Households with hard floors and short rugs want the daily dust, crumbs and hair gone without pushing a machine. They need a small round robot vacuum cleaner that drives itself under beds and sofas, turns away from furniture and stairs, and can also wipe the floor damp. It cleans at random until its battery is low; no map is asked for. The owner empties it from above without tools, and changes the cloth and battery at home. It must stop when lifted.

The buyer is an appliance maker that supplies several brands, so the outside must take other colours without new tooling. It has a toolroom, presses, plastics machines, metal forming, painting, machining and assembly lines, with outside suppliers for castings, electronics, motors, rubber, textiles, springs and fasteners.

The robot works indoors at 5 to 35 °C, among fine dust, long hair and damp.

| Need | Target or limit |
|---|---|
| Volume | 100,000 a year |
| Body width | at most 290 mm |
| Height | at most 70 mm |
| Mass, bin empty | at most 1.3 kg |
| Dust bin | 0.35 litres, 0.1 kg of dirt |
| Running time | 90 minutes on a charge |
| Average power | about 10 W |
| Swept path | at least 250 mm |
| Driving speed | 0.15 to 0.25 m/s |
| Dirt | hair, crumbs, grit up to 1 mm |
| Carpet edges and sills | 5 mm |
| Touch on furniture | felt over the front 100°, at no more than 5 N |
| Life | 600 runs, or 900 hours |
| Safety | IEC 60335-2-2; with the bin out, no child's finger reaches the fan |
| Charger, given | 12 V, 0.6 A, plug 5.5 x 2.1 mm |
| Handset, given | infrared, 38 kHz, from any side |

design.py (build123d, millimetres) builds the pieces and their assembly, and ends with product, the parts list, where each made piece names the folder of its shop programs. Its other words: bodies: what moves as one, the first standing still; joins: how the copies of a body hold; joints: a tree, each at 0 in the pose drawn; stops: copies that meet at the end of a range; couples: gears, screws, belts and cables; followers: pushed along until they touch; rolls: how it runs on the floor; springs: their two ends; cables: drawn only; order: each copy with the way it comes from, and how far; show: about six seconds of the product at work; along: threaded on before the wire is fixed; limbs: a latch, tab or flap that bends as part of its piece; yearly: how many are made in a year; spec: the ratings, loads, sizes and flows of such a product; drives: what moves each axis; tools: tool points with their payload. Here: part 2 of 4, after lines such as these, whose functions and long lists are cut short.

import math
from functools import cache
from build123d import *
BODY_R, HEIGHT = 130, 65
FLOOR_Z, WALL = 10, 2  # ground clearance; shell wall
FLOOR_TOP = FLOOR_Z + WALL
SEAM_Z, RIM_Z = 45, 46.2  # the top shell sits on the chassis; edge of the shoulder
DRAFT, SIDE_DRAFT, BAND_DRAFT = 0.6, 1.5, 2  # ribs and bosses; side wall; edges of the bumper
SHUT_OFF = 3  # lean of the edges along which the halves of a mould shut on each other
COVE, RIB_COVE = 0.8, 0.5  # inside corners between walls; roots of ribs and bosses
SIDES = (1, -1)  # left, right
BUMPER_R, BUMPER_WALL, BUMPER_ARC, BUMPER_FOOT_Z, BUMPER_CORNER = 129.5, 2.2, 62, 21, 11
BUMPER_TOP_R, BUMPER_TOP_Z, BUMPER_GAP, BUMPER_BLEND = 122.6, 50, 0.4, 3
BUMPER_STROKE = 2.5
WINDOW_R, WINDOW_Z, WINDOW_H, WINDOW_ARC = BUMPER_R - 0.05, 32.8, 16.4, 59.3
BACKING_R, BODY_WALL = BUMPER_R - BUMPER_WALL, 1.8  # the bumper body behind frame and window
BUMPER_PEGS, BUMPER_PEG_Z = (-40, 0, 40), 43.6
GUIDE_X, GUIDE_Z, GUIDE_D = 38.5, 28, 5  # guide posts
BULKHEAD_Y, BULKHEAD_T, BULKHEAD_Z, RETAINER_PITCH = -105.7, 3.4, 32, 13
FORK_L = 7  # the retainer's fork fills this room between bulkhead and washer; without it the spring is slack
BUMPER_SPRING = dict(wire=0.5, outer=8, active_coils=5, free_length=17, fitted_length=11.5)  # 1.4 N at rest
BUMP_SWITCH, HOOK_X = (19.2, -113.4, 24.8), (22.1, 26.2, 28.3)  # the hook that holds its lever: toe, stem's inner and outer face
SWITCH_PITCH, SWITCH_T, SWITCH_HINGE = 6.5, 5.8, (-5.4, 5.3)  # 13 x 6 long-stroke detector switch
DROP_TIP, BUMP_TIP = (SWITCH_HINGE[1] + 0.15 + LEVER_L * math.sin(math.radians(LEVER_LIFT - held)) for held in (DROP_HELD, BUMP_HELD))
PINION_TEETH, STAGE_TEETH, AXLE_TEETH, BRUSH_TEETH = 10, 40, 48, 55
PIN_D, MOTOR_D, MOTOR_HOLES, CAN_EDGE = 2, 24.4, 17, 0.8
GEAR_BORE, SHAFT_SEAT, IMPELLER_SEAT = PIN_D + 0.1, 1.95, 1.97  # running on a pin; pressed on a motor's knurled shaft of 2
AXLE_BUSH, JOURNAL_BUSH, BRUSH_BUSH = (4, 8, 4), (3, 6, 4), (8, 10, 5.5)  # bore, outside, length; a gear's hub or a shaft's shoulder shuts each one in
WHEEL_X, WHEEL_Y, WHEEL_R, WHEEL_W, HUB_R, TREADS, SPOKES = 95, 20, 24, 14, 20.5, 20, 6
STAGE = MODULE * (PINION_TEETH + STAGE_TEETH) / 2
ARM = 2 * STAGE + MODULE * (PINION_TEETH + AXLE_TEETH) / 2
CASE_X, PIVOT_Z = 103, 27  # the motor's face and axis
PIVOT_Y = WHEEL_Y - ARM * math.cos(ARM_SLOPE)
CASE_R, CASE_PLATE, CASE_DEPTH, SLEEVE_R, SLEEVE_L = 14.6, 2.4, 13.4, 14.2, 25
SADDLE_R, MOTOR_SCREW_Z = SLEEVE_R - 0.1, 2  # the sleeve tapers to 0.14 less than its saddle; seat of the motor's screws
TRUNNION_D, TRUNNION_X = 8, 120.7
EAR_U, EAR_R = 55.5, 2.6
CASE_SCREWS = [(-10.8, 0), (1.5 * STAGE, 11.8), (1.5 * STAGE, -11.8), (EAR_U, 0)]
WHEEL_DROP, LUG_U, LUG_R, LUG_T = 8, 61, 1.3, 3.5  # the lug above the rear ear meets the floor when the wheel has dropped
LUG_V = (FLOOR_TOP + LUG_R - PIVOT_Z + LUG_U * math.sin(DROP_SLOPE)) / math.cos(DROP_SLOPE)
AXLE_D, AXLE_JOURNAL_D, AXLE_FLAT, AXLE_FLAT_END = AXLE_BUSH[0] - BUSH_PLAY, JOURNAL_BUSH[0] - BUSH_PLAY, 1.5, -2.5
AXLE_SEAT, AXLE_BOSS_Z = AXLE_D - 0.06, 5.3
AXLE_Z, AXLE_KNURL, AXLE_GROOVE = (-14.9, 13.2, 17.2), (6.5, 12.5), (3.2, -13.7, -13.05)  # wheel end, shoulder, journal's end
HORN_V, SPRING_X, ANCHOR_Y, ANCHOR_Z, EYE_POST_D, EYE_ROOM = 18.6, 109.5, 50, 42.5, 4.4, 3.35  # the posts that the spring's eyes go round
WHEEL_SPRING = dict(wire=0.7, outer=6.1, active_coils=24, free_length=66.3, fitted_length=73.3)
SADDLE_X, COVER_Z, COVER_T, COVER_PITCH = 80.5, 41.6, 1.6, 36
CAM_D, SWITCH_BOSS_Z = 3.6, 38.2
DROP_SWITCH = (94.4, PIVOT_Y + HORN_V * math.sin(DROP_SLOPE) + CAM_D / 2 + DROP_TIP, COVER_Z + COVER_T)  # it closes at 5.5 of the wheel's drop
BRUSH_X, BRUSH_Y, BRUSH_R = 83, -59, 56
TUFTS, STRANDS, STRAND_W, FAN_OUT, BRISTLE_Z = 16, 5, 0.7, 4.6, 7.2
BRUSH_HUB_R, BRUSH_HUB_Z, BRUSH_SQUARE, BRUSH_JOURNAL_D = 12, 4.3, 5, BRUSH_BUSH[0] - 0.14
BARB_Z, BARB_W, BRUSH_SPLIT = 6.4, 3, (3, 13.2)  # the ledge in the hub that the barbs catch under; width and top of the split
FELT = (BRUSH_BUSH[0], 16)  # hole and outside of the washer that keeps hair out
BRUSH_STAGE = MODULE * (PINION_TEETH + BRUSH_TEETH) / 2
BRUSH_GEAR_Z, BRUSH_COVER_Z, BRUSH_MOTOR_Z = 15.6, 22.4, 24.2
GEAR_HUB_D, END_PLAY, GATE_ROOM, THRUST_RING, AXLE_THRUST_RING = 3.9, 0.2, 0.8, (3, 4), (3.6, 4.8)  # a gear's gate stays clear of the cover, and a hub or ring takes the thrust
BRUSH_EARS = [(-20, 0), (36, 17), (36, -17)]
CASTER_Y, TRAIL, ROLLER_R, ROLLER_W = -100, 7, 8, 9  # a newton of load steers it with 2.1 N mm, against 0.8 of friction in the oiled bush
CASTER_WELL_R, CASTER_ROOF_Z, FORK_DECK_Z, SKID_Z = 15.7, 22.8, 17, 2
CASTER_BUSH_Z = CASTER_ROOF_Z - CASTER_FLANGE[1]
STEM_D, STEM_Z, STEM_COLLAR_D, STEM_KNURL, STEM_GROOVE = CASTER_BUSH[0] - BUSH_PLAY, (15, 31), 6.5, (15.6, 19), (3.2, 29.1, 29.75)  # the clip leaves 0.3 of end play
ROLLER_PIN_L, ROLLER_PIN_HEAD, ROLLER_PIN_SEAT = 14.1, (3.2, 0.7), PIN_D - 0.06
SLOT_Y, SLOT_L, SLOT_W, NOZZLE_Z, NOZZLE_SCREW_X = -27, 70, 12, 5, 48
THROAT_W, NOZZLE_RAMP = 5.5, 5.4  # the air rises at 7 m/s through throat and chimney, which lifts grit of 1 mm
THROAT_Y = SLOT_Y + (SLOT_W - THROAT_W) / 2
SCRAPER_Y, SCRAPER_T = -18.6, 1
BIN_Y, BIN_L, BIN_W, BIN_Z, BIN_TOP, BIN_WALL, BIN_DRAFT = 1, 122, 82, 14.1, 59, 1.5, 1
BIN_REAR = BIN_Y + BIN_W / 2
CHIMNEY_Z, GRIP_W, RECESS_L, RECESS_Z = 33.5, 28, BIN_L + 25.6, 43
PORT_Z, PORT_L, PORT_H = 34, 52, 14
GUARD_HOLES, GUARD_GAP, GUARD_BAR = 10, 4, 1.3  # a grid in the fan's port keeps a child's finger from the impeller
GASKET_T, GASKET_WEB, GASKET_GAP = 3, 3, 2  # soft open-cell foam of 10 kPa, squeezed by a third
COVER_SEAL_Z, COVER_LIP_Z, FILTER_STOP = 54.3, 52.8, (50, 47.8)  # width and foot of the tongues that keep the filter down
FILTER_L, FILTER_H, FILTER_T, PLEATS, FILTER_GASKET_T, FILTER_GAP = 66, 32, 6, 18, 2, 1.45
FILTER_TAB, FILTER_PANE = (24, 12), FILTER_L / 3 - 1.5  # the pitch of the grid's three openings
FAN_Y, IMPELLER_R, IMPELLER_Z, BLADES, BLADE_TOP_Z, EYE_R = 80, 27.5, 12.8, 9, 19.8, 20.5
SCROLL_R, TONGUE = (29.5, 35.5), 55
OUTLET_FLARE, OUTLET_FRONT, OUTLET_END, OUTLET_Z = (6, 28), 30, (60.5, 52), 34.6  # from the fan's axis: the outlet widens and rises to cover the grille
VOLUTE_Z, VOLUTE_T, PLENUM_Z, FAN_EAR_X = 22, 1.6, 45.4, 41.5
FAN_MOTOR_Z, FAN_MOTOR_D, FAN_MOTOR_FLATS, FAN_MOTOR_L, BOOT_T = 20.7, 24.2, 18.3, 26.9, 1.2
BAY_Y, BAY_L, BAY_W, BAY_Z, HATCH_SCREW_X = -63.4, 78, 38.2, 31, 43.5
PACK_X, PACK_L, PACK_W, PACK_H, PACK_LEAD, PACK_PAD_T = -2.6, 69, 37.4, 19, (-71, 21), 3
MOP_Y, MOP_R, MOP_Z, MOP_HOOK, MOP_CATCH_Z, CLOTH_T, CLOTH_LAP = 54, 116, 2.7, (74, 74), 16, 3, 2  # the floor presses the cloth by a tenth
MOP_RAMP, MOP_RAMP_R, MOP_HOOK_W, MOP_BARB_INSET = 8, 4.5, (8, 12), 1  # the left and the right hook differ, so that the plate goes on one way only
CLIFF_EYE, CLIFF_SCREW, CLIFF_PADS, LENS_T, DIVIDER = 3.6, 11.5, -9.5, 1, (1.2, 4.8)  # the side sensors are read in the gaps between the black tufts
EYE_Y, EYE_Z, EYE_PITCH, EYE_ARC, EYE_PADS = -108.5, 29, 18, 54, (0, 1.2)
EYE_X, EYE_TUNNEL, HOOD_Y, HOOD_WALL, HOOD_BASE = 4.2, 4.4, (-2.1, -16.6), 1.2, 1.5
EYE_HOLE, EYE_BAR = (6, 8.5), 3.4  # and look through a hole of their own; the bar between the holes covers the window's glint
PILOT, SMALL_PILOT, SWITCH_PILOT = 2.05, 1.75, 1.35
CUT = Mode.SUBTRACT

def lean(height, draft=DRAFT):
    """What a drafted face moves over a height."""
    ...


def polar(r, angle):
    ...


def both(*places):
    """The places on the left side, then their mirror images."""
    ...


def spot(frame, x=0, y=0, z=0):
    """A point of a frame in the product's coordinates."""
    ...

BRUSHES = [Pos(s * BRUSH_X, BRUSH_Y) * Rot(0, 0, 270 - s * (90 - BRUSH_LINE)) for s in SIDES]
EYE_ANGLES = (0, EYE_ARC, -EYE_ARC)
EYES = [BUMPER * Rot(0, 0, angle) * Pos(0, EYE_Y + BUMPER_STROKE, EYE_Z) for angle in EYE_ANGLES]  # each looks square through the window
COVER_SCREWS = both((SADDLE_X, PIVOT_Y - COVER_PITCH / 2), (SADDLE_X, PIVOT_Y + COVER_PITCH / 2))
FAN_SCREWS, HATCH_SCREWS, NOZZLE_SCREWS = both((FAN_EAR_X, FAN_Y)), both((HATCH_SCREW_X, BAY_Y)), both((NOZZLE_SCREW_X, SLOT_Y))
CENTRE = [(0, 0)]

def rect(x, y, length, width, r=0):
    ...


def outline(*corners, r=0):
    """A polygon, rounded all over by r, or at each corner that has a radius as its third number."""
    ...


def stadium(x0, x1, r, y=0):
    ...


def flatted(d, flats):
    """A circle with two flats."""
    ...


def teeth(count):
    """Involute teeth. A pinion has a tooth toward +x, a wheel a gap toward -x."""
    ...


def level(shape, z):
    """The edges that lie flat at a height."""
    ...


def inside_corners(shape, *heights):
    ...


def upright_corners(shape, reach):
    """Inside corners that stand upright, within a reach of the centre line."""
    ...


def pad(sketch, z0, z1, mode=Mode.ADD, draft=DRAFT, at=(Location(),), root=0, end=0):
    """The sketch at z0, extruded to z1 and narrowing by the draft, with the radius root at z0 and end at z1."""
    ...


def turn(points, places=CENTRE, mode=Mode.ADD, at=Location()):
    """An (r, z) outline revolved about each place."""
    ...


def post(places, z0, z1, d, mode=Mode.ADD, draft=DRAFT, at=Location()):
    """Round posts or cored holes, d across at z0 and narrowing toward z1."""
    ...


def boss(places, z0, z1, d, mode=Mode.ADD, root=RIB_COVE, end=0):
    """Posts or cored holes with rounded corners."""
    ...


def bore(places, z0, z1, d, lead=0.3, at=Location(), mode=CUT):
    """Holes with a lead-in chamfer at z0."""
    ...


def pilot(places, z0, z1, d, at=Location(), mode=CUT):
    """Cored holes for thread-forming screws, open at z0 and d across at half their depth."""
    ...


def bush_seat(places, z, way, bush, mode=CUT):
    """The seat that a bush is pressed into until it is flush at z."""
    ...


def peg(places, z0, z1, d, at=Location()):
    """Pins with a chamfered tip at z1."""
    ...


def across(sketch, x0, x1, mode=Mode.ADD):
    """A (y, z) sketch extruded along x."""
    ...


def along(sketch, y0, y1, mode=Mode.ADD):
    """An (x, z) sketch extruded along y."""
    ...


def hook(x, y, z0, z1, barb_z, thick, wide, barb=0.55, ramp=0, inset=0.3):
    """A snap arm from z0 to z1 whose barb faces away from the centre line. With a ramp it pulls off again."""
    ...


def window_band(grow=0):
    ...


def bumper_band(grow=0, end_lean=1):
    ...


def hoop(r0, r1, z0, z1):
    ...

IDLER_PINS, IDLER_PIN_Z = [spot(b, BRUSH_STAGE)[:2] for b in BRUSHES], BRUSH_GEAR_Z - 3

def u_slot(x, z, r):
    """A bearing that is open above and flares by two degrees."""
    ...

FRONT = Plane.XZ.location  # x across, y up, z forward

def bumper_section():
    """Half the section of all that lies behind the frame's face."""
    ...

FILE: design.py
def make_bumper_frame():
    with BuildPart() as frame:
        revolve(bumper_section(), Axis.Z)
        turn([(0, 0), (BACKING_R, 0), (BACKING_R, RIM_Z - 0.5, COVE), (BUMPER_TOP_R, BUMPER_TOP_Z - 2), (BUMPER_TOP_R, HEIGHT), (0, HEIGHT)], mode=CUT)
        add(bumper_band(), mode=Mode.INTERSECT)
        with BuildSketch(Rot(0, 0, BUMPER_ARC) * Pos(0.65 - BUMPER_BLEND, 0.1 - BUMPER_TOP_R - BUMPER_BLEND), mode=Mode.PRIVATE) as corner:  # blend at each end of the top
            Rectangle(2 * BUMPER_BLEND, 2 * BUMPER_BLEND, align=Align.MIN)
            Circle(BUMPER_BLEND, mode=CUT)
        blend = extrude(corner.sketch, HEIGHT, mode=Mode.PRIVATE)
        add([blend, blend.mirror(Plane.YZ)], mode=CUT)
        add(window_band(0.15), mode=CUT)
        for x in BUMPER_PEGS:  # they locate the bumper body for welding
            face = math.sqrt(BACKING_R**2 - x**2)
            peg([(x, BUMPER_PEG_Z)], face + 0.8, face - 1.7, 1.6, FRONT)
    return frame.part


def make_window():
    with BuildPart() as window:
        turn(hoop(BACKING_R + 0.02, WINDOW_R, 0, HEIGHT))
        add(window_band(), mode=Mode.INTERSECT)
    return window.part


BULKHEAD_FACE = -(BULKHEAD_Y - BULKHEAD_T / 2) - BUMPER_STROKE  # along the bumper's own forward direction
GUIDE_END, SPRING_SEAT = BULKHEAD_FACE - BULKHEAD_T - FORK_L, BULKHEAD_FACE + BUMPER_SPRING["fitted_length"]
EYE_HOLES = both(((EYE_BAR + EYE_HOLE[0]) / 2, -BACKING_R))
HOOK_Z, HOOK_H = BUMP_SWITCH[2] + SWITCH_T / 2, 4.4
HOOK_FACE = -(BUMP_SWITCH[1] + BUMP_TIP) - BUMPER_STROKE
HOOK_WINDOWS = [rect(s * (HOOK_X[0] + HOOK_X[1] + 0.3) / 2, HOOK_Z, HOOK_X[1] - HOOK_X[0] + 0.3, HOOK_H) for s in SIDES]


def switch_hook():
    """At rest it holds the left switch pressed. A knock, also a slanting one, lets it go within 0.8, and the rest of the stroke is free."""
    toe, near, far = HOOK_X
    with BuildPart() as arm:
        loft([FRONT * Pos(0, 0, z) * rect((a + b) / 2, HOOK_Z, b - a, high) for z, a, b, high in ((BODY_R, near + 0.4, far + 1, HOOK_H + 0.1), (HOOK_FACE - 2, near, far, HOOK_H - 0.5))])
        pad(rect((toe + far - 0.5) / 2, HOOK_Z, far - 0.5 - toe, HOOK_H - 0.6), HOOK_FACE, HOOK_FACE - 2, at=[FRONT])
    return arm.part


def make_bumper_body():
    """The black carrier behind frame and window"""
    inner, guides = BACKING_R - BODY_WALL, both((GUIDE_X, GUIDE_Z))
    shoulder_at, grip = BULKHEAD_FACE + BUMPER_STROKE, BUMPER_SPRING["outer"] / 2 - BUMPER_SPRING["wire"] + 0.02  # the spring's end coil clings to its seat
    with BuildPart() as body:
        turn([(inner, 15), (BACKING_R, 15), (BACKING_R, SEAM_Z + 0.2), (inner, SEAM_Z + 0.05), (inner, 41.4, COVE), (119.5, 41), (119.5, 39.8), (inner, 39.4, COVE)])
        add(bumper_band(-0.8), mode=Mode.INTERSECT)
        pad(Sketch() + HOOK_WINDOWS, BODY_R, HOOK_FACE, CUT, 0, [FRONT])
        with BuildPart():
            turn([(0, BODY_R), (4.7, BODY_R), (4.5, SPRING_SEAT), (grip, SPRING_SEAT), (3.35, SPRING_SEAT - 2), (3.25, shoulder_at),
                  (GUIDE_D / 2 + 0.04, shoulder_at), (GUIDE_D / 2 - 0.08, GUIDE_END), (0, GUIDE_END)], guides, at=FRONT)
            add([switch_hook(), switch_hook().mirror(Plane.YZ)])
            post(CENTRE, 0, HEIGHT, 2 * BACKING_R - 1, Mode.INTERSECT, 0)
        turn([(0, BODY_R), (3.1, BODY_R), (2.9, SPRING_SEAT + 1.6), (1.8, SPRING_SEAT + 1.6), (1.7, shoulder_at + 2.5), (1.2, shoulder_at + 1.5), (1.1, GUIDE_END + 8.6), (0, GUIDE_END + 8.6)], guides, CUT, FRONT)
        pilot(guides, GUIDE_END, GUIDE_END + 7.2, SMALL_PILOT, at=FRONT)
        pad(rect(0, 0, EYE_HOLE[0], 8), EYE_Z - 0.5, EYE_Z - 0.5 + EYE_HOLE[1], CUT, 0, [Rot(0, 0, a) * Pos(x, y) for a in EYE_ANGLES for x, y in EYE_HOLES])
        post([(x, BUMPER_PEG_Z) for x in BUMPER_PEGS], BODY_R, 115, 1.7, CUT, 0, FRONT)
    return body.part


def make_bumper_retainer():
    """Closes the slot of a bulkhead over its post. Its fork drops in ahead of the post's washer once the bumper is pushed home"""
    axis, rear = GUIDE_Z - BULKHEAD_Z, BULKHEAD_T / 2 + FORK_L
    foot = axis - 4
    with BuildPart() as retainer:
        pad(rect(0, rear - FORK_L / 2 + 0.02, 8.6, FORK_L - 0.04 + 2 * lean(1.6 - axis)), 1.6, foot)
        along(u_slot(0, -axis, GUIDE_D / 2 + 0.3).mirror(Plane.XZ), 0, rear + 1, CUT)
        across(outline((rear - 1, foot), (rear + 0.5, foot), (rear + 0.5, foot + 2)), -5, 5, CUT)  # lead-in
        pad(stadium(-RETAINER_PITCH / 2, RETAINER_PITCH / 2, 2.7), 0, 1.6, draft=0)
        pad(rect(0, 0.2, GUIDE_D, BULKHEAD_T), 0, axis + GUIDE_D / 2 + 0.2, draft=3)
        bore(both((RETAINER_PITCH / 2, 0)), 0, 1.6, 2.4)
    return retainer.part


def coil(spring, ends=0):
    turn(hoop(spring["outer"] / 2 - spring["wire"], spring["outer"] / 2, ends, spring["fitted_length"] - ends))


def make_bumper_spring():
    with BuildPart() as spring:
        coil(BUMPER_SPRING)
    return spring.part


def make_wheel_spring():
    wire, length = WHEEL_SPRING["wire"], WHEEL_SPRING["fitted_length"]
    r = (WHEEL_SPRING["outer"] - wire) / 2
    with BuildPart() as spring:
        coil(WHEEL_SPRING, 2 * r)
        pad(rect(0, 0, 2 * r, wire), 0, wire, draft=0, at=[Pos(0, 0, z) for z in (2 * r, length - 2 * r - wire)])  # the wire crosses over to each eye
        turn(hoop(r - wire / 2, r + wire / 2, -wire / 2, wire / 2), [(0, r), (0, length - r)], at=FRONT)
        post(CENTRE, 0, length, 4 * r, Mode.INTERSECT, 0)
    return spring.part


# Wheel drive

GEAR_PINS = [(STAGE, 0), (2 * STAGE, 0)]
MOTOR_SCREWS = [(0, s * MOTOR_HOLES / 2) for s in SIDES]
LID_TOP, GEAR_TOP = CASE_DEPTH + CASE_PLATE, CASE_DEPTH - END_PLAY
FIRST_WHEEL, SECOND_WHEEL, AXLE_WHEEL = (3.1, 5.9), (6.5, 9.3), (9.9, 12.5)  # faces of each wheel
WEB_GATE_X = 4  # the first and the second gear run on bosses of the case, and are gated beside them


def horn_frame(s=1):
    """On the arm, with z up the spring's post."""
    return Pos(0, 0, SPRING_X - CASE_X) * Rot(-90 * s, 0, 0)


def make_gear_case_left():
    seat = CASE_PLATE
    with BuildPart() as case:
        pad(stadium(0, ARM, CASE_R), 0, CASE_DEPTH)
        pad(stadium(ARM + CASE_R + 0.4, EAR_U, EAR_R), 0, CASE_DEPTH)
        web = outline((ARM + CASE_R - 3, 0), (EAR_U + EAR_R - 0.1, 0), (EAR_U + EAR_R - 0.1, LUG_V), (ARM + CASE_R - 3, LUG_V))
        pad(stadium(ARM + CASE_R - 3, LUG_U, LUG_R, LUG_V) + web, 0, LUG_T)
        pad(stadium(0, ARM, CASE_R - 1.65), CASE_DEPTH, seat, CUT, end=COVE)
        post(CASE_SCREWS[:3], seat, CASE_DEPTH, 4.9)
        pilot(CASE_SCREWS, CASE_DEPTH, seat + 1, SMALL_PILOT)
        for pin, (under, _) in zip(GEAR_PINS, (FIRST_WHEEL, SECOND_WHEEL)):
            post([pin], seat, under - 0.1, GEAR_HUB_D)
            post([pin], 0.9, under - 0.1, PIN_D + 0.02, CUT, -DRAFT)
        boss([(ARM, 0)], seat, AXLE_BOSS_Z, AXLE_BUSH[1] + 3.4, root=COVE)
        post([(ARM, 0)], 0, -0.7, 7.4)
        bush_seat([(ARM, 0)], AXLE_BOSS_Z, -1, AXLE_BUSH)
        post([(ARM, 0)], AXLE_BOSS_Z, -0.7, AXLE_D + 0.7, CUT)

        # sleeve round the motor, which is the inner pivot; seat of a 370 motor
        with BuildPart():
            boss(CENTRE, 0, -SLEEVE_L, 2 * SLEEVE_R, root=COVE)
            pad(stadium(0, ARM, CASE_R), 0, -SLEEVE_L, Mode.INTERSECT)
        boss(CENTRE, -SLEEVE_L, 0, MOTOR_D + 0.75, CUT, 0, CAN_EDGE)
        bore(CENTRE, 0, seat, 6.5)
        post(MOTOR_SCREWS, seat, MOTOR_SCREW_Z, 6, CUT)
        bore(MOTOR_SCREWS, MOTOR_SCREW_Z, 0, 3.3)

        # horn with the cam of the drop switch, and the spring's post beside it
        pad(outline((-6, CASE_R - 1.5), (6, CASE_R - 1.2), (2.4, HORN_V + 2.8), (-2.4, HORN_V + 2.8), r=1), 0, seat)
        post([(0, HORN_V)], 0, -7, CAM_D)
        post(CENTRE, CASE_R - 1, HORN_V + EYE_ROOM, EYE_POST_D + 0.1, at=horn_frame())
        pilot(CENTRE, HORN_V + EYE_ROOM, CASE_R - 0.2, SMALL_PILOT, horn_frame())
    return case.part


def make_gear_case_right():
    with BuildPart() as case:
        add(make_gear_case_left().mirror(Plane.XZ))
    return case.part


def make_gear_lid():
    with BuildPart() as lid:
        pad(stadium(0, ARM, CASE_R + 0.3), CASE_DEPTH, LID_TOP, draft=0)
        pad(stadium(ARM + CASE_R, EAR_U, EAR_R - 0.2), CASE_DEPTH, LID_TOP, draft=0)
        with BuildPart():  # a lip at each end locates the lid in the case
            turn(hoop(CASE_R - 2.75, CASE_R - 1.75, CASE_DEPTH - 0.5, CASE_DEPTH), [(ARM, 0), (0, 0)])
            pad(rect(ARM / 2, 0, ARM, 2 * CASE_R), 0, LID_TOP, CUT, 0)
            post(CASE_SCREWS[:1], 0, LID_TOP, 5.6, CUT, 0)
        r, end = TRUNNION_D / 2, TRUNNION_X - CASE_X + 2.2
        turn([(0, LID_TOP), (r + 0.02, LID_TOP), (r - 0.02, end - 0.4), (r - 0.4, end), (0, end)])  # trunnion
        post(CENTRE, CASE_DEPTH, LID_TOP + 2.5, TRUNNION_D - 3.6, CUT)
        post([(ARM, 0)], LID_TOP, CASE_DEPTH + JOURNAL_BUSH[2] + 1.2, JOURNAL_BUSH[1] + 3.2)
        bush_seat([(ARM, 0)], CASE_DEPTH, 1, JOURNAL_BUSH)
        turn(hoop(*AXLE_THRUST_RING, AXLE_WHEEL[1] + END_PLAY, CASE_DEPTH), [(ARM, 0)])  # takes the axle gear's thrust, outside its gate
        post(GEAR_PINS, LID_TOP, LID_TOP + 0.5, 4.6)
        bore(GEAR_PINS, CASE_DEPTH, LID_TOP - 0.5, PIN_D + 0.05)
        bore(CASE_SCREWS, CASE_DEPTH, LID_TOP, 2.4)
    return lid.part


def make_pinion():
    with BuildPart() as pinion:
        pad(teeth(PINION_TEETH), 0, 3.6, draft=0)
        bore(CENTRE, 0, 3.6, SHAFT_SEAT, 0.2)
    return pinion.part


def compound_gear(count, hub, wheel, pinion):
    """A wheel with a pinion on one face, on a hub that spans the room between its bearings."""
    with BuildPart() as gear:
        for z0, z1 in zip(wheel, hub):
            if z0 != z1:
                post(CENTRE, z0, z1, GEAR_HUB_D)
        pad(teeth(PINION_TEETH), *pinion, draft=0)
        pad(teeth(count), *wheel, draft=0)
        bore(CENTRE, hub[0], hub[1], GEAR_BORE, 0.2)
    return gear.part


def make_first_gear():
    return compound_gear(STAGE_TEETH, (FIRST_WHEEL[0], GEAR_TOP), FIRST_WHEEL, (FIRST_WHEEL[1], SECOND_WHEEL[1] + 0.3))


def make_second_gear():
    return compound_gear(STAGE_TEETH, (SECOND_WHEEL[0], GEAR_TOP), SECOND_WHEEL, (SECOND_WHEEL[1], AXLE_WHEEL[1] + 0.2))


def make_axle_gear():
    with BuildPart() as gear:
        pad(teeth(AXLE_TEETH), *AXLE_WHEEL, draft=0)
        post(CENTRE, AXLE_WHEEL[0], AXLE_BOSS_Z + 0.2, 7.2)
        bore(CENTRE, AXLE_BOSS_Z + 0.2, AXLE_WHEEL[1], AXLE_SEAT)
    return gear.part


def axle_profile():
    r, j, (z0, z1, z2) = AXLE_D / 2, AXLE_JOURNAL_D / 2, AXLE_Z
    return [(0, z0), (r - 0.4, z0), (r, z0 + 0.4), (r, z1 - 0.6), (j, z1), (j, z2 - 0.3), (j - 0.3, z2), (0, z2)]


def make_axle():
    with BuildPart() as axle:
        turn(axle_profile())
        turn(hoop(AXLE_GROOVE[0] / 2, AXLE_D, *AXLE_GROOVE[1:]), mode=CUT)  # for a DIN 6799 clip 3.2
        pad(rect(AXLE_FLAT + 1, 0, 2, AXLE_D), AXLE_Z[0], AXLE_FLAT_END, CUT, 0)
    return axle.part


def tyre_keys(grow=0):
    return [Rot(0, 0, 360 / SPOKES * k) * Pos(HUB_R, 0) for k in range(SPOKES)], rect(0, 0, 1.6 + grow, 3 + grow)


def d_hole(grow=0):
    with BuildSketch() as s:
        Circle(AXLE_SEAT / 2 + grow)
        with Locations((AXLE_FLAT + grow, 0)):
            Rectangle(2, AXLE_D, align=(Align.MIN, Align.CENTER), mode=CUT)
    return s.sketch


def make_wheel():
    half = WHEEL_W / 2 - 0.5
    bead = [(HUB_R, -1.2), (HUB_R + 0.5, -0.5), (HUB_R + 0.55, 0), (HUB_R + 0.5, 0.5), (HUB_R, 1.2)]  # the stretched tyre settles over it
    with BuildPart() as wheel:
        turn([(0, -5), (3.9, -5), (4, -0.9), (HUB_R - 1.9, -0.9), (HUB_R - 1.7, -half), (HUB_R - 0.1, -half), *bead, (HUB_R - 0.1, half), (HUB_R - 1.7, half),
              (HUB_R - 1.9, 0.9), (4, 0.9), (3.9, half + 0.6), (0, half + 0.6)])
        spokes = [Rot(0, 0, 360 / SPOKES * k) for k in range(SPOKES)]
        frames, key = tyre_keys()
        for way in SIDES:
            pad(rect(HUB_R / 2 + 1.2, 0, HUB_R - 4.4, 1.3), 0, way * 4.5, at=spokes)
            pad(key, 0, way * half, at=frames)
        fillet(inside_corners(wheel.part, -0.9, 0.9), COVE)
        shoulder = AXLE_FLAT_END + CASE_X - WHEEL_X
        bore(CENTRE, half + 0.6, shoulder, AXLE_D + 0.1)
        pad(d_hole(lean(shoulder + 0.5)), shoulder, -0.5, CUT)  # the axle's flat is led into its seat
        pad(d_hole(), -0.5, -5, CUT, 0)
    return wheel.part


def make_tyre():
    half = WHEEL_W / 2
    with BuildPart() as tyre:
        turn([(HUB_R - 0.3, -half), (WHEEL_R - 0.6, -half), (WHEEL_R, -half + 2), (WHEEL_R, half - 2), (WHEEL_R - 0.6, half), (HUB_R - 0.3, half)])
        for way in SIDES:  # two staggered rows of tread grooves
            pad(rect(WHEEL_R, 0, 2.2, 2.4), way * half, way * 0.8, CUT, at=[Rot(0, 0, 360 / TREADS * (k + way / 4)) for k in range(TREADS)])
        frames, key = tyre_keys(0.1)
        pad(key, -half, half, CUT, 0, frames)
    return tyre.part


def make_wheel_cover_left():
    """Holds the motor sleeve in its saddle and carries the drop switch."""
    x, y, top = DROP_SWITCH
    reach = COVER_PITCH / 2 + 3.3
    with BuildPart() as cover:
        pad(outline((76, PIVOT_Y - reach), (86, PIVOT_Y - reach), (94, PIVOT_Y - 10), (94, y - 4.6), (102, y - 4.6), (102, y + 3), (88, y + 3), (86, PIVOT_Y + reach), (76, PIVOT_Y + reach), r=1), COVER_Z, top, draft=0)
        pad(rect(SADDLE_X, PIVOT_Y, 2, 29), COVER_Z, PIVOT_Z + 6)
        pad(rect(SADDLE_X + 6, PIVOT_Y, 1.4, 26), COVER_Z, PIVOT_Z + 9)
        post([(PIVOT_Y, PIVOT_Z)], SADDLE_X - 2, SADDLE_X + 2, 2 * SADDLE_R, CUT, 0, Plane.YZ.location)
        post([(PIVOT_Y, PIVOT_Z)], SADDLE_X + 4, SADDLE_X + 8, 2 * SLEEVE_R + 0.5, CUT, 0, Plane.YZ.location)
        post([(x + SWITCH_PITCH / 2, y)], top, top + 4, 1.95)
        post([(x - SWITCH_PITCH / 2, y)], COVER_Z, SWITCH_BOSS_Z, 4)
        pilot([(x - SWITCH_PITCH / 2, y)], top, SWITCH_BOSS_Z, SWITCH_PILOT)
        bore(COVER_SCREWS[:2], COVER_Z, top, 2.9)
    return cover.part


def make_wheel_cover_right():
    with BuildPart() as cover:
        add(make_wheel_cover_left().mirror(Plane.YZ))
    return cover.part


# Side brush and its drive

def make_brush_gear():
    """Output gear, journal and the split square that the brush clicks onto and pulls off from. Its barbs end inside the hub."""
    half = BRUSH_SQUARE / 2
    barb = [(half - 0.1, BARB_Z - 1.9), (half + 0.45, BARB_Z - 0.8), (half + 0.45, BARB_Z - 0.6), (half - 0.1, BARB_Z + 0.2)]
    with BuildPart() as gear:
        peg(CENTRE, BRUSH_GEAR_Z, BRUSH_COVER_Z + JOURNAL_BUSH[2] - GATE_ROOM, JOURNAL_BUSH[0] - 0.14)
        post(CENTRE, BRUSH_GEAR_Z, BRUSH_COVER_Z - END_PLAY, GEAR_HUB_D + 0.2)  # its shoulder runs on the upper bush
        post(CENTRE, BRUSH_GEAR_Z, FLOOR_Z - 1, BRUSH_JOURNAL_D)
        pad(rect(0, 0, BRUSH_SQUARE + 0.1, BRUSH_SQUARE + 0.1, 0.4), FLOOR_Z - 1, barb[-1][1])
        along(outline(*barb, *[(-x, z) for x, z in barb[::-1]]), -BARB_W / 2, BARB_W / 2)
        pad(rect(0, 0, BRUSH_SPLIT[0], 9), BARB_Z - 2, BRUSH_SPLIT[1], CUT)
        pad(teeth(BRUSH_TEETH), BRUSH_GEAR_Z, BRUSH_GEAR_Z + 3, draft=0)
        post(CENTRE, BARB_Z - 2, BRUSH_GEAR_Z + 1, 2.6, CUT)
    return gear.part


IDLER_WHEEL = (BRUSH_GEAR_Z + 3.5, BRUSH_COVER_Z - GATE_ROOM)


def make_brush_idler():
    foot = BRUSH_GEAR_Z - 0.3
    return compound_gear(BRUSH_TEETH, (foot, IDLER_WHEEL[1]), IDLER_WHEEL, (foot, IDLER_WHEEL[0]))


def brush_cover_outline(inset=0):
    r, end = BRUSH_STAGE - inset, MOTOR_D / 2 + 1.3 - inset
    flare = math.degrees(math.asin((r - end) / BRUSH_STAGE))
    motor = lambda a: (2 * BRUSH_STAGE + polar(end, a)[0], polar(end, a)[1])
    idler = lambda a: (BRUSH_STAGE + polar(r, a)[0], polar(r, a)[1])
    with BuildSketch() as s:
        with BuildLine():
            ThreePointArc((0, r), (-r, 0), (0, -r))
            ThreePointArc(motor(flare - 90), motor(0), motor(90 - flare))
            for way in SIDES:
                Line((0, way * r), idler(way * 90))
                ThreePointArc(idler(way * 90), idler(way * (90 - flare / 2)), idler(way * (90 - flare)))
                Line(idler(way * (90 - flare)), motor(way * (90 - flare)))
        make_face()
    return s.sketch


def make_brush_cover():
    under, top = BRUSH_COVER_Z, BRUSH_MOTOR_Z
    posts = [spot(b.inverse() * eye, s * EYE_PITCH / 2)[:2] for b, eye in zip(BRUSHES, EYES[1:]) for s in SIDES]  # a pair for the sensor of each side
    with BuildPart() as cover:
        pad(brush_cover_outline(), top, FLOOR_TOP + 0.1)
        pad(brush_cover_outline(1.4), FLOOR_TOP + 0.1, under, CUT, end=COVE)
        for u, v in BRUSH_EARS:
            toward = math.degrees(math.atan2(-v, (2 * BRUSH_STAGE if v else 0) - u))
            pad(stadium(0, 6, 3.2), top, under, at=[Pos(u, v) * Rot(0, 0, toward)])
        bore(BRUSH_EARS, under, top, 2.9)
        post(CENTRE, top, under + JOURNAL_BUSH[2] + 1.2, JOURNAL_BUSH[1] + 3.2)
        bush_seat(CENTRE, under, 1, JOURNAL_BUSH)
        post([(BRUSH_STAGE, 0)], top, top + 1.8, 4.8)
        turn(hoop(*THRUST_RING, IDLER_WHEEL[1] + END_PLAY, under), [(BRUSH_STAGE, 0)])  # keeps the idler down
        bore([(BRUSH_STAGE, 0)], under, IDLER_PIN_Z + 12.4, PIN_D + 0.05)
        bore([(2 * BRUSH_STAGE, 0)], top, under, 6.1)  # seat of a 300 motor
        bore([(2 * BRUSH_STAGE, v) for _, v in MOTOR_SCREWS], under, top, 2.2)
        post(posts, top, EYE_Z, 4.6)
        pilot(posts, EYE_Z, under + 1, SMALL_PILOT)
    return cover.part


BRISTLE_BEND, BRISTLE_T = BRUSH_HUB_R + 3, 0.6


def bristle_roots():
    """The bundles, and the ring that their ends are fused to."""
    with BuildPart() as roots:
        with BuildSketch(Plane.XY.offset(BRISTLE_Z - BRISTLE_T / 2)):
            Circle(9.5)
            with PolarLocations((9 + BRISTLE_BEND) / 2, TUFTS):
                Rectangle(BRISTLE_BEND - 9, 2.8)
            Circle(7, mode=CUT)
        extrude(amount=BRISTLE_T)
    return roots.part


def make_bristles():
    top, start = BRISTLE_Z + BRISTLE_T / 2, BRISTLE_BEND - 1
    with BuildSketch() as plan:
        for k in range(STRANDS):
            n = k - STRANDS // 2
            with Locations(Location((start, 0.45 * n), FAN_OUT * n + (0.9 if k % 2 else -0.4))):
                Rectangle(BRUSH_R - start - 0.7 * (k % 3), STRAND_W, align=(Align.MIN, Align.CENTER))
    with BuildSketch() as side:
        with BuildLine():
            for z in (top - BRISTLE_T, top):
                Line((start - 1, z), (BRISTLE_BEND + 1, z))
                knee = TangentArc((BRISTLE_BEND + 1, z), (BRISTLE_BEND + 12, z - 1.7), tangent=(1, 0))
                slope = TangentArc(knee @ 1, (BRUSH_R - 2.5, z - top + BRISTLE_T), tangent=knee % 1)
                Line(slope @ 1, (BRUSH_R + 1, z - top + BRISTLE_T))
            Line((start - 1, top - BRISTLE_T), (start - 1, top))
            Line((BRUSH_R + 1, 0), (BRUSH_R + 1, BRISTLE_T))
        make_face()
    with BuildPart() as tuft:
        along(side.sketch, -12, 12)
        extrude(plan.sketch, FLOOR_Z, dir=(0, 0, 1), mode=Mode.INTERSECT)
    with BuildPart() as bristles:
        add([bristle_roots(), *[Rot(0, 0, 360 / TUFTS * k) * tuft.part for k in range(TUFTS)]])
    return bristles.part


def make_brush_hub():
    """Its underside is a shallow cone that rides over edges. The slot there doesn't take the square, so it can't go on upside down."""
    r, top = BRUSH_HUB_R, FLOOR_Z - 1
    with BuildPart() as hub:
        turn([(0, BRUSH_HUB_Z), (4.8, BRUSH_HUB_Z), (r - 0.6, BRUSH_HUB_Z + 1.6), (r, BRISTLE_Z), (r - 0.3, top), (0, top)])
        pad(rect(0, 0, BRUSH_SQUARE + 0.25, BRUSH_SQUARE + 0.25), top, BARB_Z, CUT)
        pad(rect(0, 0, BRUSH_SQUARE + 1.7, BARB_W + 0.5), BRUSH_HUB_Z, BARB_Z, CUT)
        pad(rect(0, 0, BRUSH_SQUARE + 1.1, BRUSH_SQUARE + 1.1), top, top - 0.45, CUT, 45)
        turn([(4.7, top), (4.8, BARB_Z), (6, BARB_Z + 0.2), (6.1, top)], mode=CUT)
        add(bristle_roots(), mode=CUT)
    return hub.part


def make_felt_washer():
    with BuildPart() as washer:
        turn(hoop(FELT[0] / 2, FELT[1] / 2, 0, 1))
    return washer.part


# Caster

def skirt_opening():
    """The fork's skirt is open behind the roller."""
    with BuildPart() as opening:
        pad(rect(0, CASTER_WELL_R - 1.2, ROLLER_W + 0.5, 4.4), FORK_DECK_Z, 0, draft=-SHUT_OFF)
    return opening.part


def make_caster_fork():
    """Its cheeks run forward as skids of 30 degrees, which lift it onto a sill."""
    r, deck, cheek, collar = CASTER_WELL_R - 0.6, FORK_DECK_Z, ROLLER_W / 2 + 0.3, CASTER_BUSH_Z - 1
    with BuildPart() as fork:
        turn([(0, STEM_Z[0]), (3.8, STEM_Z[0]), (3.9, deck), (r - 1.5, deck), (r - 1.3, FLOOR_Z), (r, FLOOR_Z), (r - 0.2, deck + 1.2), (r - 0.8, deck + 1.8), (3.9, deck + 1.8), (3.8, collar), (0, collar)])
        with BuildPart():
            pad(rect(0, 0, 2.4, 2 * r), deck, 1, at=[Pos(s * (cheek + 1.1), 0) for s in SIDES])
            across(outline((-r, deck + 1), (-r, FLOOR_Z + 1.4), (1.5, SKID_Z), (TRAIL + 1, SKID_Z), (r, FLOOR_Z + 2), (r, deck + 1), r=1), -r, r, Mode.INTERSECT)
            post(CENTRE, 0, deck, 2 * r - 0.6, Mode.INTERSECT, 0)
        add(skirt_opening(), mode=CUT)
        post([(TRAIL, ROLLER_R)], 0.3 - cheek, cheek - 0.3, 2 * ROLLER_R + 1.2, CUT, 0, Plane.YZ.location)
        bore(CENTRE, collar, STEM_Z[0], STEM_D - 0.06)
        post([(TRAIL, ROLLER_R)], -r, r, ROLLER_PIN_SEAT, CUT, 0, Plane.YZ.location)
    return fork.part


def make_caster_roller():
    half, hole = ROLLER_W / 2, PIN_D / 2 + 0.08
    with BuildPart() as roller:
        with BuildSketch(Plane.XZ):
            with BuildLine():
                crown = ThreePointArc((ROLLER_R - 0.9, -half + 0.3), (ROLLER_R, 0), (ROLLER_R - 0.9, half - 0.3))
                side = [(ROLLER_R - 2.3, half - 0.3), (ROLLER_R - 2.4, 1), (2.6, 1), (2.5, half), (hole + 0.3, half), (hole, half - 0.3)]
                Polyline(crown @ 1, *side, *[(r, -z) for r, z in side[::-1]], crown @ 0)
            make_face()
        revolve(axis=Axis.Z)
    return roller.part


def roller_pin_profile():
    r, (head, high), end = PIN_D / 2, ROLLER_PIN_HEAD, ROLLER_PIN_L / 2
    return [(0, -end), (r - 0.25, -end), (r, 0.25 - end), (r, end), (head / 2, end), (head / 2, end + high - 0.2), (head / 2 - 0.2, end + high), (0, end + high)]


def make_roller_pin():
    """Knurled under its head, where it sits in the fork."""
    with BuildPart() as pin:
        turn(roller_pin_profile())
    return pin.part


def stem_profile():
    r, c, (z0, z1), top = STEM_D / 2, STEM_COLLAR_D / 2, STEM_Z, CASTER_BUSH_Z
    return [(0, z0), (r - 0.3, z0), (r, z0 + 0.3), (r, top - 1), (c - 0.2, top - 1), (c, top - 0.8), (c, top - 0.2), (c - 0.2, top), (r, top), (r, z1 - 0.3), (r - 0.3, z1), (0, z1)]


def make_caster_stem():
    d, z0, z1 = STEM_GROOVE  # for a DIN 6799 clip 3.2
    with BuildPart() as stem:
        turn(stem_profile())
        turn(hoop(d / 2, STEM_D, z0, z1), mode=CUT)
    return stem.part


# Air path

def taper(*levels, mode=Mode.ADD):
    """A ruled body through rounded rectangles, each given by its height, length, front and rear."""
    loft([Pos(0, 0, z) * rect(0, (front + rear) / 2, length, rear - front, 0.5) for z, length, front, rear in levels], ruled=True, mode=mode)


def nozzle_mouth():
    """From the slot to the throat."""
    rear = SLOT_Y + SLOT_W / 2
    with BuildPart() as mouth:
        taper((NOZZLE_Z, SLOT_L + 0.3, rear - SLOT_W, rear + 0.15), (FLOOR_Z - 1, SLOT_L + 0.06, rear - THROAT_W - 0.03, rear + 0.03), (FLOOR_Z, SLOT_L, rear - THROAT_W, rear))
    return mouth.part


def make_nozzle():
    """Its front lip is a ramp, cored from above."""
    rear, front, flange = SCRAPER_Y + 2.4, SLOT_Y - SLOT_W / 2 - 1.6, FLOOR_Z - 1.5
    nose = front - NOZZLE_RAMP
    with BuildPart() as nozzle:
        pad(rect(0, (nose + rear + 1) / 2, 2 * NOZZLE_SCREW_X + 9, rear - nose + 3, 6), flange, FLOOR_Z, draft=0)
        taper((flange, SLOT_L + 4.4, nose, rear), (NOZZLE_Z, SLOT_L + 3.8, front, rear - 0.12))
        pad(rect(0, SCRAPER_Y, SLOT_L + 8.6, 2 * (rear - SCRAPER_Y) - 0.2, 1), flange, NOZZLE_Z + 0.5, draft=2)
        post(NOZZLE_SCREWS, flange, NOZZLE_Z - 0.5, 5)
        add(nozzle_mouth(), mode=CUT)
        with BuildPart(mode=CUT):
            taper((FLOOR_Z, SLOT_L + 0.6, nose + 1, THROAT_Y - THROAT_W / 2 - 1.8), (NOZZLE_Z + 1.8, SLOT_L, front + 0.2, front + 1.7))
            pad(rect(0, front, 1.2, 20), NOZZLE_Z, FLOOR_Z, CUT, at=[Pos(SLOT_L / 8 * k, 0) for k in range(-3, 4)])  # ribs
        pad(rect(0, SCRAPER_Y, SLOT_L + 0.5, SCRAPER_T + 0.2), FLOOR_Z, NOZZLE_Z, CUT)
        pad(rect(0, SCRAPER_Y, SLOT_L + 5.4, SCRAPER_T + 0.2), FLOOR_Z, FLOOR_Z - 3, CUT)
        pilot(NOZZLE_SCREWS, FLOOR_Z, NOZZLE_Z - 0.5, SMALL_PILOT)
    return nozzle.part

def scraper_outline():
    half = [(SLOT_L / 2, 0), (SLOT_L / 2, FLOOR_Z - 3), (SLOT_L / 2 + 2.5, FLOOR_Z - 3), (SLOT_L / 2 + 2.5, FLOOR_Z)]
    return half + [(-x, y) for x, y in half[::-1]]


def make_scraper():
    with BuildPart() as scraper:
        pad(outline(*scraper_outline()), 0, SCRAPER_T, draft=0)
    return scraper.part


BIN_FLARE = lean(BIN_TOP - BIN_Z, BIN_DRAFT)
LIP_INSET = BIN_WALL + GASKET_GAP  # of the cover's lip, which the foam lies round


def bin_size(inset=0):
    """Length, width and corner of the bin's rim."""
    grow = BIN_FLARE - inset
    return BIN_L + 2 * grow, BIN_W + 2 * grow, 8 + grow


def bin_rim(inset=0):
    return rect(0, BIN_Y, *bin_size(inset))


def round_hole(length, width, corner):
    return (length + 2 * GASKET_WEB, width + 2 * GASKET_WEB, corner + GASKET_WEB), (length, width, corner)


INLET_GASKET = round_hole(SLOT_L, THROAT_W, 2)  # outside and hole: length, width, corner
COVER_GASKET = round_hole(*bin_size(LIP_INSET + 0.05))
FAN_GASKET = (66, 22.8, 3), (PORT_L, PORT_H, 2)  # broad, so that its friction keeps the bin down on the narrow inlet gasket
FILTER_GASKET = (FILTER_L - 1, FILTER_H - 1, 2), (FILTER_L - 1 - 2 * GASKET_WEB, FILTER_H - 1 - 2 * GASKET_WEB, 1)  # it keeps out of the bin's rounded corners
BATTERY_PAD, FLAP, FLAP_T = (44, 26, 3), (SLOT_L + 1, SLOT_W + 6.2, 2), 0.05
FLAP_Y, FLAP_ROOT = SLOT_Y - 1.8, SLOT_Y - 8.5


def gasket(outside, hole, thick=GASKET_T):
    with BuildPart() as foam:
        pad(rect(0, 0, *outside), 0, thick, draft=0)
        pad(rect(0, 0, *hole), 0, thick, CUT, 0)
    return foam.part


def make_inlet_gasket():
    return gasket(*INLET_GASKET)


def make_cover_gasket():
    return gasket(*COVER_GASKET)


def make_fan_gasket():
    return gasket(*FAN_GASKET)


def make_filter_gasket():
    return gasket(*FILTER_GASKET, FILTER_GASKET_T)


def make_bin():
    """0.36 litres beside chimney and filter. Air rises through the chimney and leaves by the port behind the filter."""
    floor, front, back = BIN_Z + BIN_WALL, BIN_Y - BIN_W / 2 + 0.3, BIN_REAR - BIN_WALL
    with BuildPart() as tub:
        pad(bin_rim(), BIN_TOP, BIN_Z, draft=BIN_DRAFT, end=COVE + BIN_WALL)
        pad(rect(0, BIN_Y, bin_size()[0] + 6, GRIP_W - 6, 2), BIN_TOP, BIN_TOP - 2, draft=2)  # finger tabs
        pad(bin_rim(BIN_WALL), BIN_TOP, floor, CUT, BIN_DRAFT)
        pad(bin_rim(0.6), BIN_TOP, BIN_TOP - 1.7, CUT, 30)  # leads the cover's gasket in
        pad(rect(0, THROAT_Y, SLOT_L + 3.4, THROAT_W + 3.4, 3.7) + rect(0, (front + THROAT_Y) / 2, SLOT_L + 3.4, THROAT_Y - front), floor, CHIMNEY_Z)
        x, y = FILTER_L / 2 + 0.15, back - FILTER_GAP - FILTER_T
        for s in SIDES:  # rails of the filter
            pad(outline(*[(s * u, v) for u, v in ((x, back + 1.2), (x, y), (x - 4, y), (x - 4, y - 1.7), (x + 1.7, y - 1.7), (x + 1.7, back + 1.2))]), floor, floor + FILTER_H - 4)
        at_walls = upright_corners(tub.part, SLOT_L / 2 + 3).filter_by(lambda edge: abs(edge.center().Y - BIN_Y) > BIN_W / 2 - 2)
        fillet(inside_corners(tub.part, floor, CHIMNEY_Z) + at_walls, COVE)
        pad(rect(0, y + (FILTER_T + 0.2) / 2, 2 * x, FILTER_T + 0.2), floor, floor + 1, CUT)  # the filter's frame stands square on the floor
        pad(rect(0, THROAT_Y - THROAT_W / 2 - 1.7 - 10, SLOT_L + 0.4, 20, 1.5), BIN_Z, CHIMNEY_Z - BIN_WALL, CUT, end=COVE)  # recess under the flap's shelf
        pad(rect(0, THROAT_Y, SLOT_L + 0.4, THROAT_W + 0.4, 2.2), BIN_Z, CHIMNEY_Z, CUT)
        along(rect(0, PORT_Z, PORT_L, PORT_H, 2), back - 0.5, BIN_REAR + 2, CUT)
    return tub.part


def make_bin_cover():
    """It plugs into the bin with the foam round its lip, which seals and holds it."""
    shoulder = COVER_SEAL_Z + GASKET_T
    with BuildPart() as cover:
        pad(bin_rim(), BIN_TOP, BIN_TOP + BIN_WALL, draft=2)
        pad(rect(0, BIN_Y - BIN_W / 2, 26, 11, 4), BIN_TOP, BIN_TOP + BIN_WALL, draft=2)  # thumb tab
        pad(bin_rim(BIN_WALL + 0.2), BIN_TOP, shoulder, draft=BIN_DRAFT)
        pad(bin_rim(LIP_INSET), shoulder, COVER_LIP_Z, draft=BIN_DRAFT)
        pad(bin_rim(LIP_INSET + 1.3), COVER_LIP_Z, BIN_TOP, CUT)
        pad(rect(0, 0, 1.3, bin_size(LIP_INSET + 0.7)[1]), BIN_TOP, BIN_TOP - 2.5, at=[Pos(s * BIN_L / 6, BIN_Y) for s in SIDES])
        fillet(inside_corners(cover.part, BIN_TOP), COVE)
        pad(rect(0, 0, FILTER_STOP[0], 1.2), COVER_LIP_Z + 2, FILTER_STOP[1], at=[Pos(0, BIN_Y + s * bin_size(LIP_INSET + 0.68)[1] / 2) for s in SIDES])  # one at each side, so that the cover fits either way round
    return cover.part


def make_inlet_flap():
    """A reed of film, glued along its front edge only: 50 Pa lift it by 5."""
    with BuildPart() as flap:
        pad(rect(0, 0, *FLAP), 0, FLAP_T, draft=0)
    return flap.part


def make_filter_frame():
    """A wedge: pushed down between the rails and the bin's wall, it squeezes its gasket evenly. Back to front, its pull tab lands on the bin's rim."""
    deepest = FILTER_T + lean(FILTER_H, BIN_DRAFT + DRAFT)
    with BuildPart() as frame:
        pad(rect(0, 0, FILTER_L, FILTER_H, 2), 0, deepest)
        pad(rect(0, 0, FILTER_L - 3.2, FILTER_H - 3.2, 0.6), deepest, 1.2, CUT)
        across(outline((-FILTER_H / 2, FILTER_T), (FILTER_H / 2, deepest), (-FILTER_H / 2, deepest)), -FILTER_L, FILTER_L, CUT)
        pad(rect(0, 0, FILTER_PANE - 1.5, FILTER_H - 7, 1), 1.2, 0, CUT, 0, [Pos(k * FILTER_PANE, 0) for k in (-1, 0, 1)])
        pad(rect(0, FILTER_H / 2 - 0.83, FILTER_TAB[0], 1.5, 0.5), deepest - 0.5, deepest + FILTER_TAB[1])
    return frame.part


def make_filter():
    length, width, depth = FILTER_L - 3.5, FILTER_H - 3.5, FILTER_T - 2
    folds = [(length * (k / (2 * PLEATS) - 0.5), depth * (k % 2)) for k in range(2 * PLEATS + 1)]
    with BuildPart() as medium:
        along(outline(*folds, *[(x, z + 0.8) for x, z in folds[::-1]]), -width / 2, width / 2)
    return medium.part


def spiral(angle, grow=0):
    r0, r1 = SCROLL_R
    return polar(r0 + (r1 - r0) * (angle - TONGUE) / (360 - TONGUE) + grow, angle)


def outlet_corners(grow=0):
    """From the end of the spiral, along the flared wall and round the outlet's end, to the tongue."""
    (x, y), tongue = OUTLET_END, spiral(TONGUE + 3.6 * grow, grow)
    return [(SCROLL_R[1] + grow, OUTLET_FLARE[0] - 0.45 * grow), (x + grow, OUTLET_FLARE[1] - 0.45 * grow), (x + grow, y), (tongue[0], y), tongue]


def scroll(grow=0):
    """The volute's spiral, which widens anticlockwise from the tongue and leaves toward +y."""
    start = TONGUE + 3.6 * grow
    step = (360 - start) / 3
    with BuildSketch() as s:
        with BuildLine():
            for k in range(3):
                ThreePointArc(*[spiral(start + step * (k + f), grow) for f in (0, 0.5, 1)])
            Polyline(spiral(360, grow), *outlet_corners(grow))
        make_face()
        if grow:
            fillet(s.vertices().sort_by_distance((*spiral(start, grow), 0))[0], 1.2)
    return s.sketch


def outlet_hood(grow=0):
    """The part of the outlet that rises to the top of the grille."""
    start, *corners, tongue = outlet_corners(grow)
    share = 0.46 - 0.028 * grow
    return outline(tuple(a + share * (b - a) for a, b in zip(start, corners[0])), *corners, (tongue[0], OUTLET_FRONT - 0.8 * grow))


def raised_outlet():
    """The outside of the outlet's hood."""
    with BuildPart() as hood:
        pad(outlet_hood(1.7), VOLUTE_Z + VOLUTE_T, OUTLET_Z + VOLUTE_T, draft=SHUT_OFF)
    return hood.part


def inside_tub():
    """About the fan's axis: the room that stays 0.3 clear of the chassis's wall."""
    r = BODY_R - WALL - 0.3
    foot = r - lean(SEAM_Z - FLOOR_Z, SIDE_DRAFT)
    with BuildPart() as room:
        turn([(0, FLOOR_TOP), (foot - 0.7, FLOOR_TOP), (foot + 0.02, FLOOR_TOP + 0.8), (r, SEAM_Z), (0, SEAM_Z)], [(0, -FAN_Y)])
    return room.part


def plenum(inset=0):
    """The room round the motor, at the volute's deck. Its front wall is parallel to the bin's."""
    front = BIN_REAR + lean(VOLUTE_Z + VOLUTE_T - BIN_Z, BIN_DRAFT) + GASKET_GAP - FAN_Y + inset
    with BuildSketch() as s:
        Polygon((inset - 36, front), (36 - inset, front), (25 - inset, 27 - inset), (inset - 25, 27 - inset), align=None)
        fillet(s.vertices().group_by(Axis.Y)[-1], 18 - inset)
        fillet(s.vertices().group_by(Axis.Y)[0], 4 - inset / 2)
    return s.sketch


PLENUM_LEAN = lean(PLENUM_Z - VOLUTE_Z - VOLUTE_T, BIN_DRAFT)


def make_volute():
    deck = VOLUTE_Z + VOLUTE_T
    with BuildPart() as volute:
        pad(scroll(1.7), deck, FLOOR_TOP)
        add(raised_outlet())
        pad(scroll(), FLOOR_TOP, VOLUTE_Z, CUT, end=COVE)
        pad(outlet_hood(), FLOOR_TOP, OUTLET_Z, CUT, end=COVE)
        add(inside_tub(), mode=Mode.INTERSECT)
        pad(plenum(), VOLUTE_Z, deck, draft=0)
        pad(stadium(-FAN_EAR_X, FAN_EAR_X, 3.6), VOLUTE_Z, deck, draft=0)
        pad(plenum(), deck, PLENUM_Z, draft=BIN_DRAFT)
        pad(plenum(PLENUM_LEAN + 1.4), PLENUM_Z, deck, CUT, end=COVE)
        bore(CENTRE, VOLUTE_Z, deck, 2 * EYE_R)
        bore(both((FAN_EAR_X, 0)), VOLUTE_Z, deck, 2.9)
        pitch, high = (PORT_L - GUARD_GAP) / (GUARD_HOLES - 1), (PORT_H - GUARD_BAR) / 2
        grid = [rect(pitch * (k - (GUARD_HOLES - 1) / 2), PORT_Z + s * (high + GUARD_BAR) / 2, GUARD_GAP, high, 0.8) for k in range(GUARD_HOLES) for s in SIDES]
        along(Sketch() + grid, BIN_REAR - FAN_Y, BIN_REAR - FAN_Y + 5.5, CUT)
    return volute.part


CUP_Z, CUP_TOP = FAN_MOTOR_Z - BOOT_T, PLENUM_Z + VOLUTE_T


def motor_cup(z, grow=0):
    """Section of the cup that the motor's boot sits in."""
    more = 2 * (BOOT_T + lean(z - CUP_Z) + grow)
    return flatted(FAN_MOTOR_D + more, FAN_MOTOR_FLATS + more)


def make_fan_cover():
    with BuildPart() as cover:
        pad(plenum(PLENUM_LEAN), PLENUM_Z, CUP_TOP, draft=2)
        pad(plenum(PLENUM_LEAN + 1.5), PLENUM_Z, PLENUM_Z - 1.5, draft=2)  # locates it for welding
        pad(plenum(PLENUM_LEAN + 2.7), PLENUM_Z - 1.5, PLENUM_Z, CUT, 2, end=COVE)
        pad(motor_cup(PLENUM_Z, 1.5), PLENUM_Z, CUP_Z - 1.5, root=COVE, end=COVE + 1.5)
        pad(motor_cup(CUP_TOP), CUP_TOP, CUP_Z, CUT, root=COVE + 1.5, end=COVE)
        bore(CENTRE, CUP_Z, CUP_Z - 1.5, 7.5)
    return cover.part


def make_motor_boot():
    """The cup squeezes it onto the can by a sixth of its wall."""
    top = FAN_MOTOR_Z + 18
    with BuildPart() as boot:
        pad(motor_cup(top, 0.04), top, CUP_Z, end=COVE)
        pad(flatted(FAN_MOTOR_D - 0.5, FAN_MOTOR_FLATS - 0.5), top, FAN_MOTOR_Z, CUT, 0, end=CAN_EDGE)
        bore(CENTRE, FAN_MOTOR_Z, CUP_Z, 6.2)
    return boot.part


def blade():
    """Curved backward for a fan that turns anticlockwise."""
    middle = [(17.8, 0), (22.4, -16), (IMPELLER_R - 0.8, -27)]
    with BuildSketch() as s:
        with BuildLine():
            spine = ThreePointArc(*[polar(r, a) for r, a in middle])
        SlotArc(spine, 1.4)
    return s.sketch, [polar(middle[1][0], middle[1][1] + 120 * k) for k in range(3)]


def make_impeller():
    vane, pegs = blade()
    back = IMPELLER_Z + 1.3
    with BuildPart() as impeller:
        turn([(0, IMPELLER_Z), (IMPELLER_R, IMPELLER_Z), (IMPELLER_R - 0.03, back), (6, back), (2.9, back + 1), (2.6, CUP_Z - 2.2), (0, CUP_Z - 2.2)])
        pad(vane, back, BLADE_TOP_Z, at=[Rot(0, 0, 360 / BLADES * k) for k in range(BLADES)])
        post(pegs, BLADE_TOP_Z, BLADE_TOP_Z + 1.1, 1.15, draft=3)
        bore(CENTRE, CUP_Z - 2.2, IMPELLER_Z, IMPELLER_SEAT)
    return impeller.part


def make_shroud():
    z, eye = BLADE_TOP_Z, EYE_R - 0.6
    with BuildPart() as shroud:
        turn([(eye - 1.3, z), (IMPELLER_R, z), (IMPELLER_R, z + 1.2), (eye, z + 1.2), (eye - 0.1, z + 3.4), (eye - 1.2, z + 3.4)])
        post(blade()[1], z, z + 1.2, 1.2, CUT, 0)
    return shroud.part


# Underside

def make_battery_hatch():
    with BuildPart() as hatch:
        pad(rect(0, BAY_Y, BAY_L + 4, BAY_W + 4, 4), FLOOR_Z, FLOOR_Z - 1.6, draft=2)
        pad(stadium(-HATCH_SCREW_X, HATCH_SCREW_X, 4.5, BAY_Y), FLOOR_Z, FLOOR_Z - 1.6, draft=2)
        pad(rect(0, BAY_Y, BAY_L - 0.5, BAY_W - 0.5, 2), FLOOR_Z, FLOOR_Z + 2, draft=3)
        pad(rect(0, BAY_Y, BAY_L - 3.2, BAY_W - 3.2, 0.8), FLOOR_Z + 2, FLOOR_Z, CUT, 3)
        bore(HATCH_SCREWS, FLOOR_Z, FLOOR_Z - 1.6, 2.9)
    return hatch.part


def make_battery_pad():
    with BuildPart() as foam:
        pad(rect(0, 0, *BATTERY_PAD), 0, PACK_PAD_T, draft=0)
    return foam.part


def mop_outline(grow=0, front=MOP_Y):
    with BuildSketch() as s:
        Circle(MOP_R + grow)
        with Locations((0, front)):
            Rectangle(3 * MOP_R, MOP_R, align=(Align.CENTER, Align.MIN), mode=Mode.INTERSECT)
        fillet(s.vertices(), 8 + grow)
    return s.sketch


def mop_tray(inset=0):
    """The plate's outside, or its inside. Its front is a ramp that rides over edges."""
    rise, lift, floor = FLOOR_Z - 1.2 - MOP_Z, MOP_Z + 1.3 * inset, MOP_Z + 1.1 * inset
    foot, front = MOP_Y + (lift - floor) * MOP_RAMP / rise, MOP_Y - 2 * MOP_RAMP
    with BuildPart() as tray:
        pad(mop_outline(-inset, MOP_Y - MOP_RAMP + 0.6 * inset), FLOOR_Z, floor, draft=1, end=COVE + 1.5 - inset)
        across(outline((MOP_R, 0), (MOP_R, floor), (foot, floor, MOP_RAMP_R - inset), (front, lift + 2 * rise), (front, 0)), -MOP_R, MOP_R, CUT)
    return tray.part


MOP_FLOOR_Z = MOP_Z + 1.1 * 1.5
MOP_WINDOWS = [rect(x, y, 2.4, wide - 0.6) for (x, y), wide in zip(both((MOP_HOOK[0] + 1.7, MOP_HOOK[1])), MOP_HOOK_W)]  # under the barbs


def make_mop_plate():
    top = MOP_FLOOR_Z
    with BuildPart() as plate:
        add(mop_tray())
        add(mop_tray(1.5), mode=CUT)
        pad(rect(0, 0, 1.45, 52), top, FLOOR_Z - 1, at=[Pos(u, MOP_Y + 24.5) for u in (-48, -16, 16, 48)], root=RIB_COVE)
        pad(Sketch() + MOP_WINDOWS, MOP_Z, top, CUT, 0)
        for (u, v), wide in zip(both(MOP_HOOK), MOP_HOOK_W):
            hook(u, v, top, MOP_CATCH_Z + 3, MOP_CATCH_Z - 0.25, 1.5, wide, 0.8, 1, MOP_BARB_INSET)
    return plate.part


def make_mop_cloth():
    with BuildPart() as cloth:
        pad(mop_outline(CLOTH_LAP), 0, CLOTH_T, draft=0)
    return cloth.part


def make_cliff_lens():
    """It lies flush in the floor, and the chassis's black divider passes through it."""
    eyes, flange = both((CLIFF_EYE, 0)), FLOOR_Z + LENS_T
    with BuildPart() as lens:
        pad(stadium(-CLIFF_EYE, CLIFF_EYE, 3.8), flange, FLOOR_Z, draft=2)
        pad(rect(0, 0, DIVIDER[0] + 0.25, DIVIDER[1] + 0.25), flange, FLOOR_Z, CUT, 2)
        peg(eyes, flange, FLOOR_Z + 2.7, 5.12)
        post(eyes, FLOOR_Z + 2.7, flange, 3.2, CUT, 2)
    return lens.part


def behind_mouths():
    """The hood's front leans back toward its top."""
    high = EYE_TUNNEL + 2 * HOOD_WALL
    with BuildPart() as room:
        across(outline((HOOD_Y[1], 0), (HOOD_Y[1] + lean(high, SHUT_OFF), high), (EYE_PITCH, high), (EYE_PITCH, 0)), -EYE_PITCH, EYE_PITCH)
    return room.part


def eye_tunnels():
    rear, front = HOOD_Y[0] - HOOD_WALL, HOOD_Y[1] - 1
    with BuildPart() as tunnels:
        pad(rect(0, (rear + front) / 2, EYE_TUNNEL, rear - front), 0, EYE_TUNNEL, at=[Pos(s * EYE_X, 0) for s in SIDES], end=HOOD_WALL / 2)
    return tunnels.part


def make_sensor_hood():
    """Two black tunnels on an obstacle sensor's board, which end one stroke short of the bumper."""
    (rear, front), wide = HOOD_Y, EYE_TUNNEL + 2 * HOOD_WALL
    half = [(6.5, rear), (6.5, 3), (12, 3), (12, -5), (EYE_X + wide / 2, -8), (EYE_X + wide / 2, front)]
    with BuildPart() as hood:
        pad(outline(*half, *[(-x, y) for x, y in half[::-1]]), 0, HOOD_BASE, draft=0)
        pad(rect(0, (rear + front) / 2, wide, rear - front), HOOD_BASE, EYE_TUNNEL + HOOD_WALL, at=[Pos(s * EYE_X, 0) for s in SIDES])
        fillet(level(hood.part, EYE_TUNNEL + HOOD_WALL).filter_by(Axis.Y), 1.5 * HOOD_WALL)
        fillet(inside_corners(hood.part, HOOD_BASE).sort_by(SortBy.LENGTH)[-2:], HOOD_WALL / 2)
        add(eye_tunnels(), mode=CUT)
        add(behind_mouths(), mode=Mode.INTERSECT)
        bore(both((EYE_PITCH / 2, 0)), 0, HOOD_BASE, 2.4)
    return hood.part
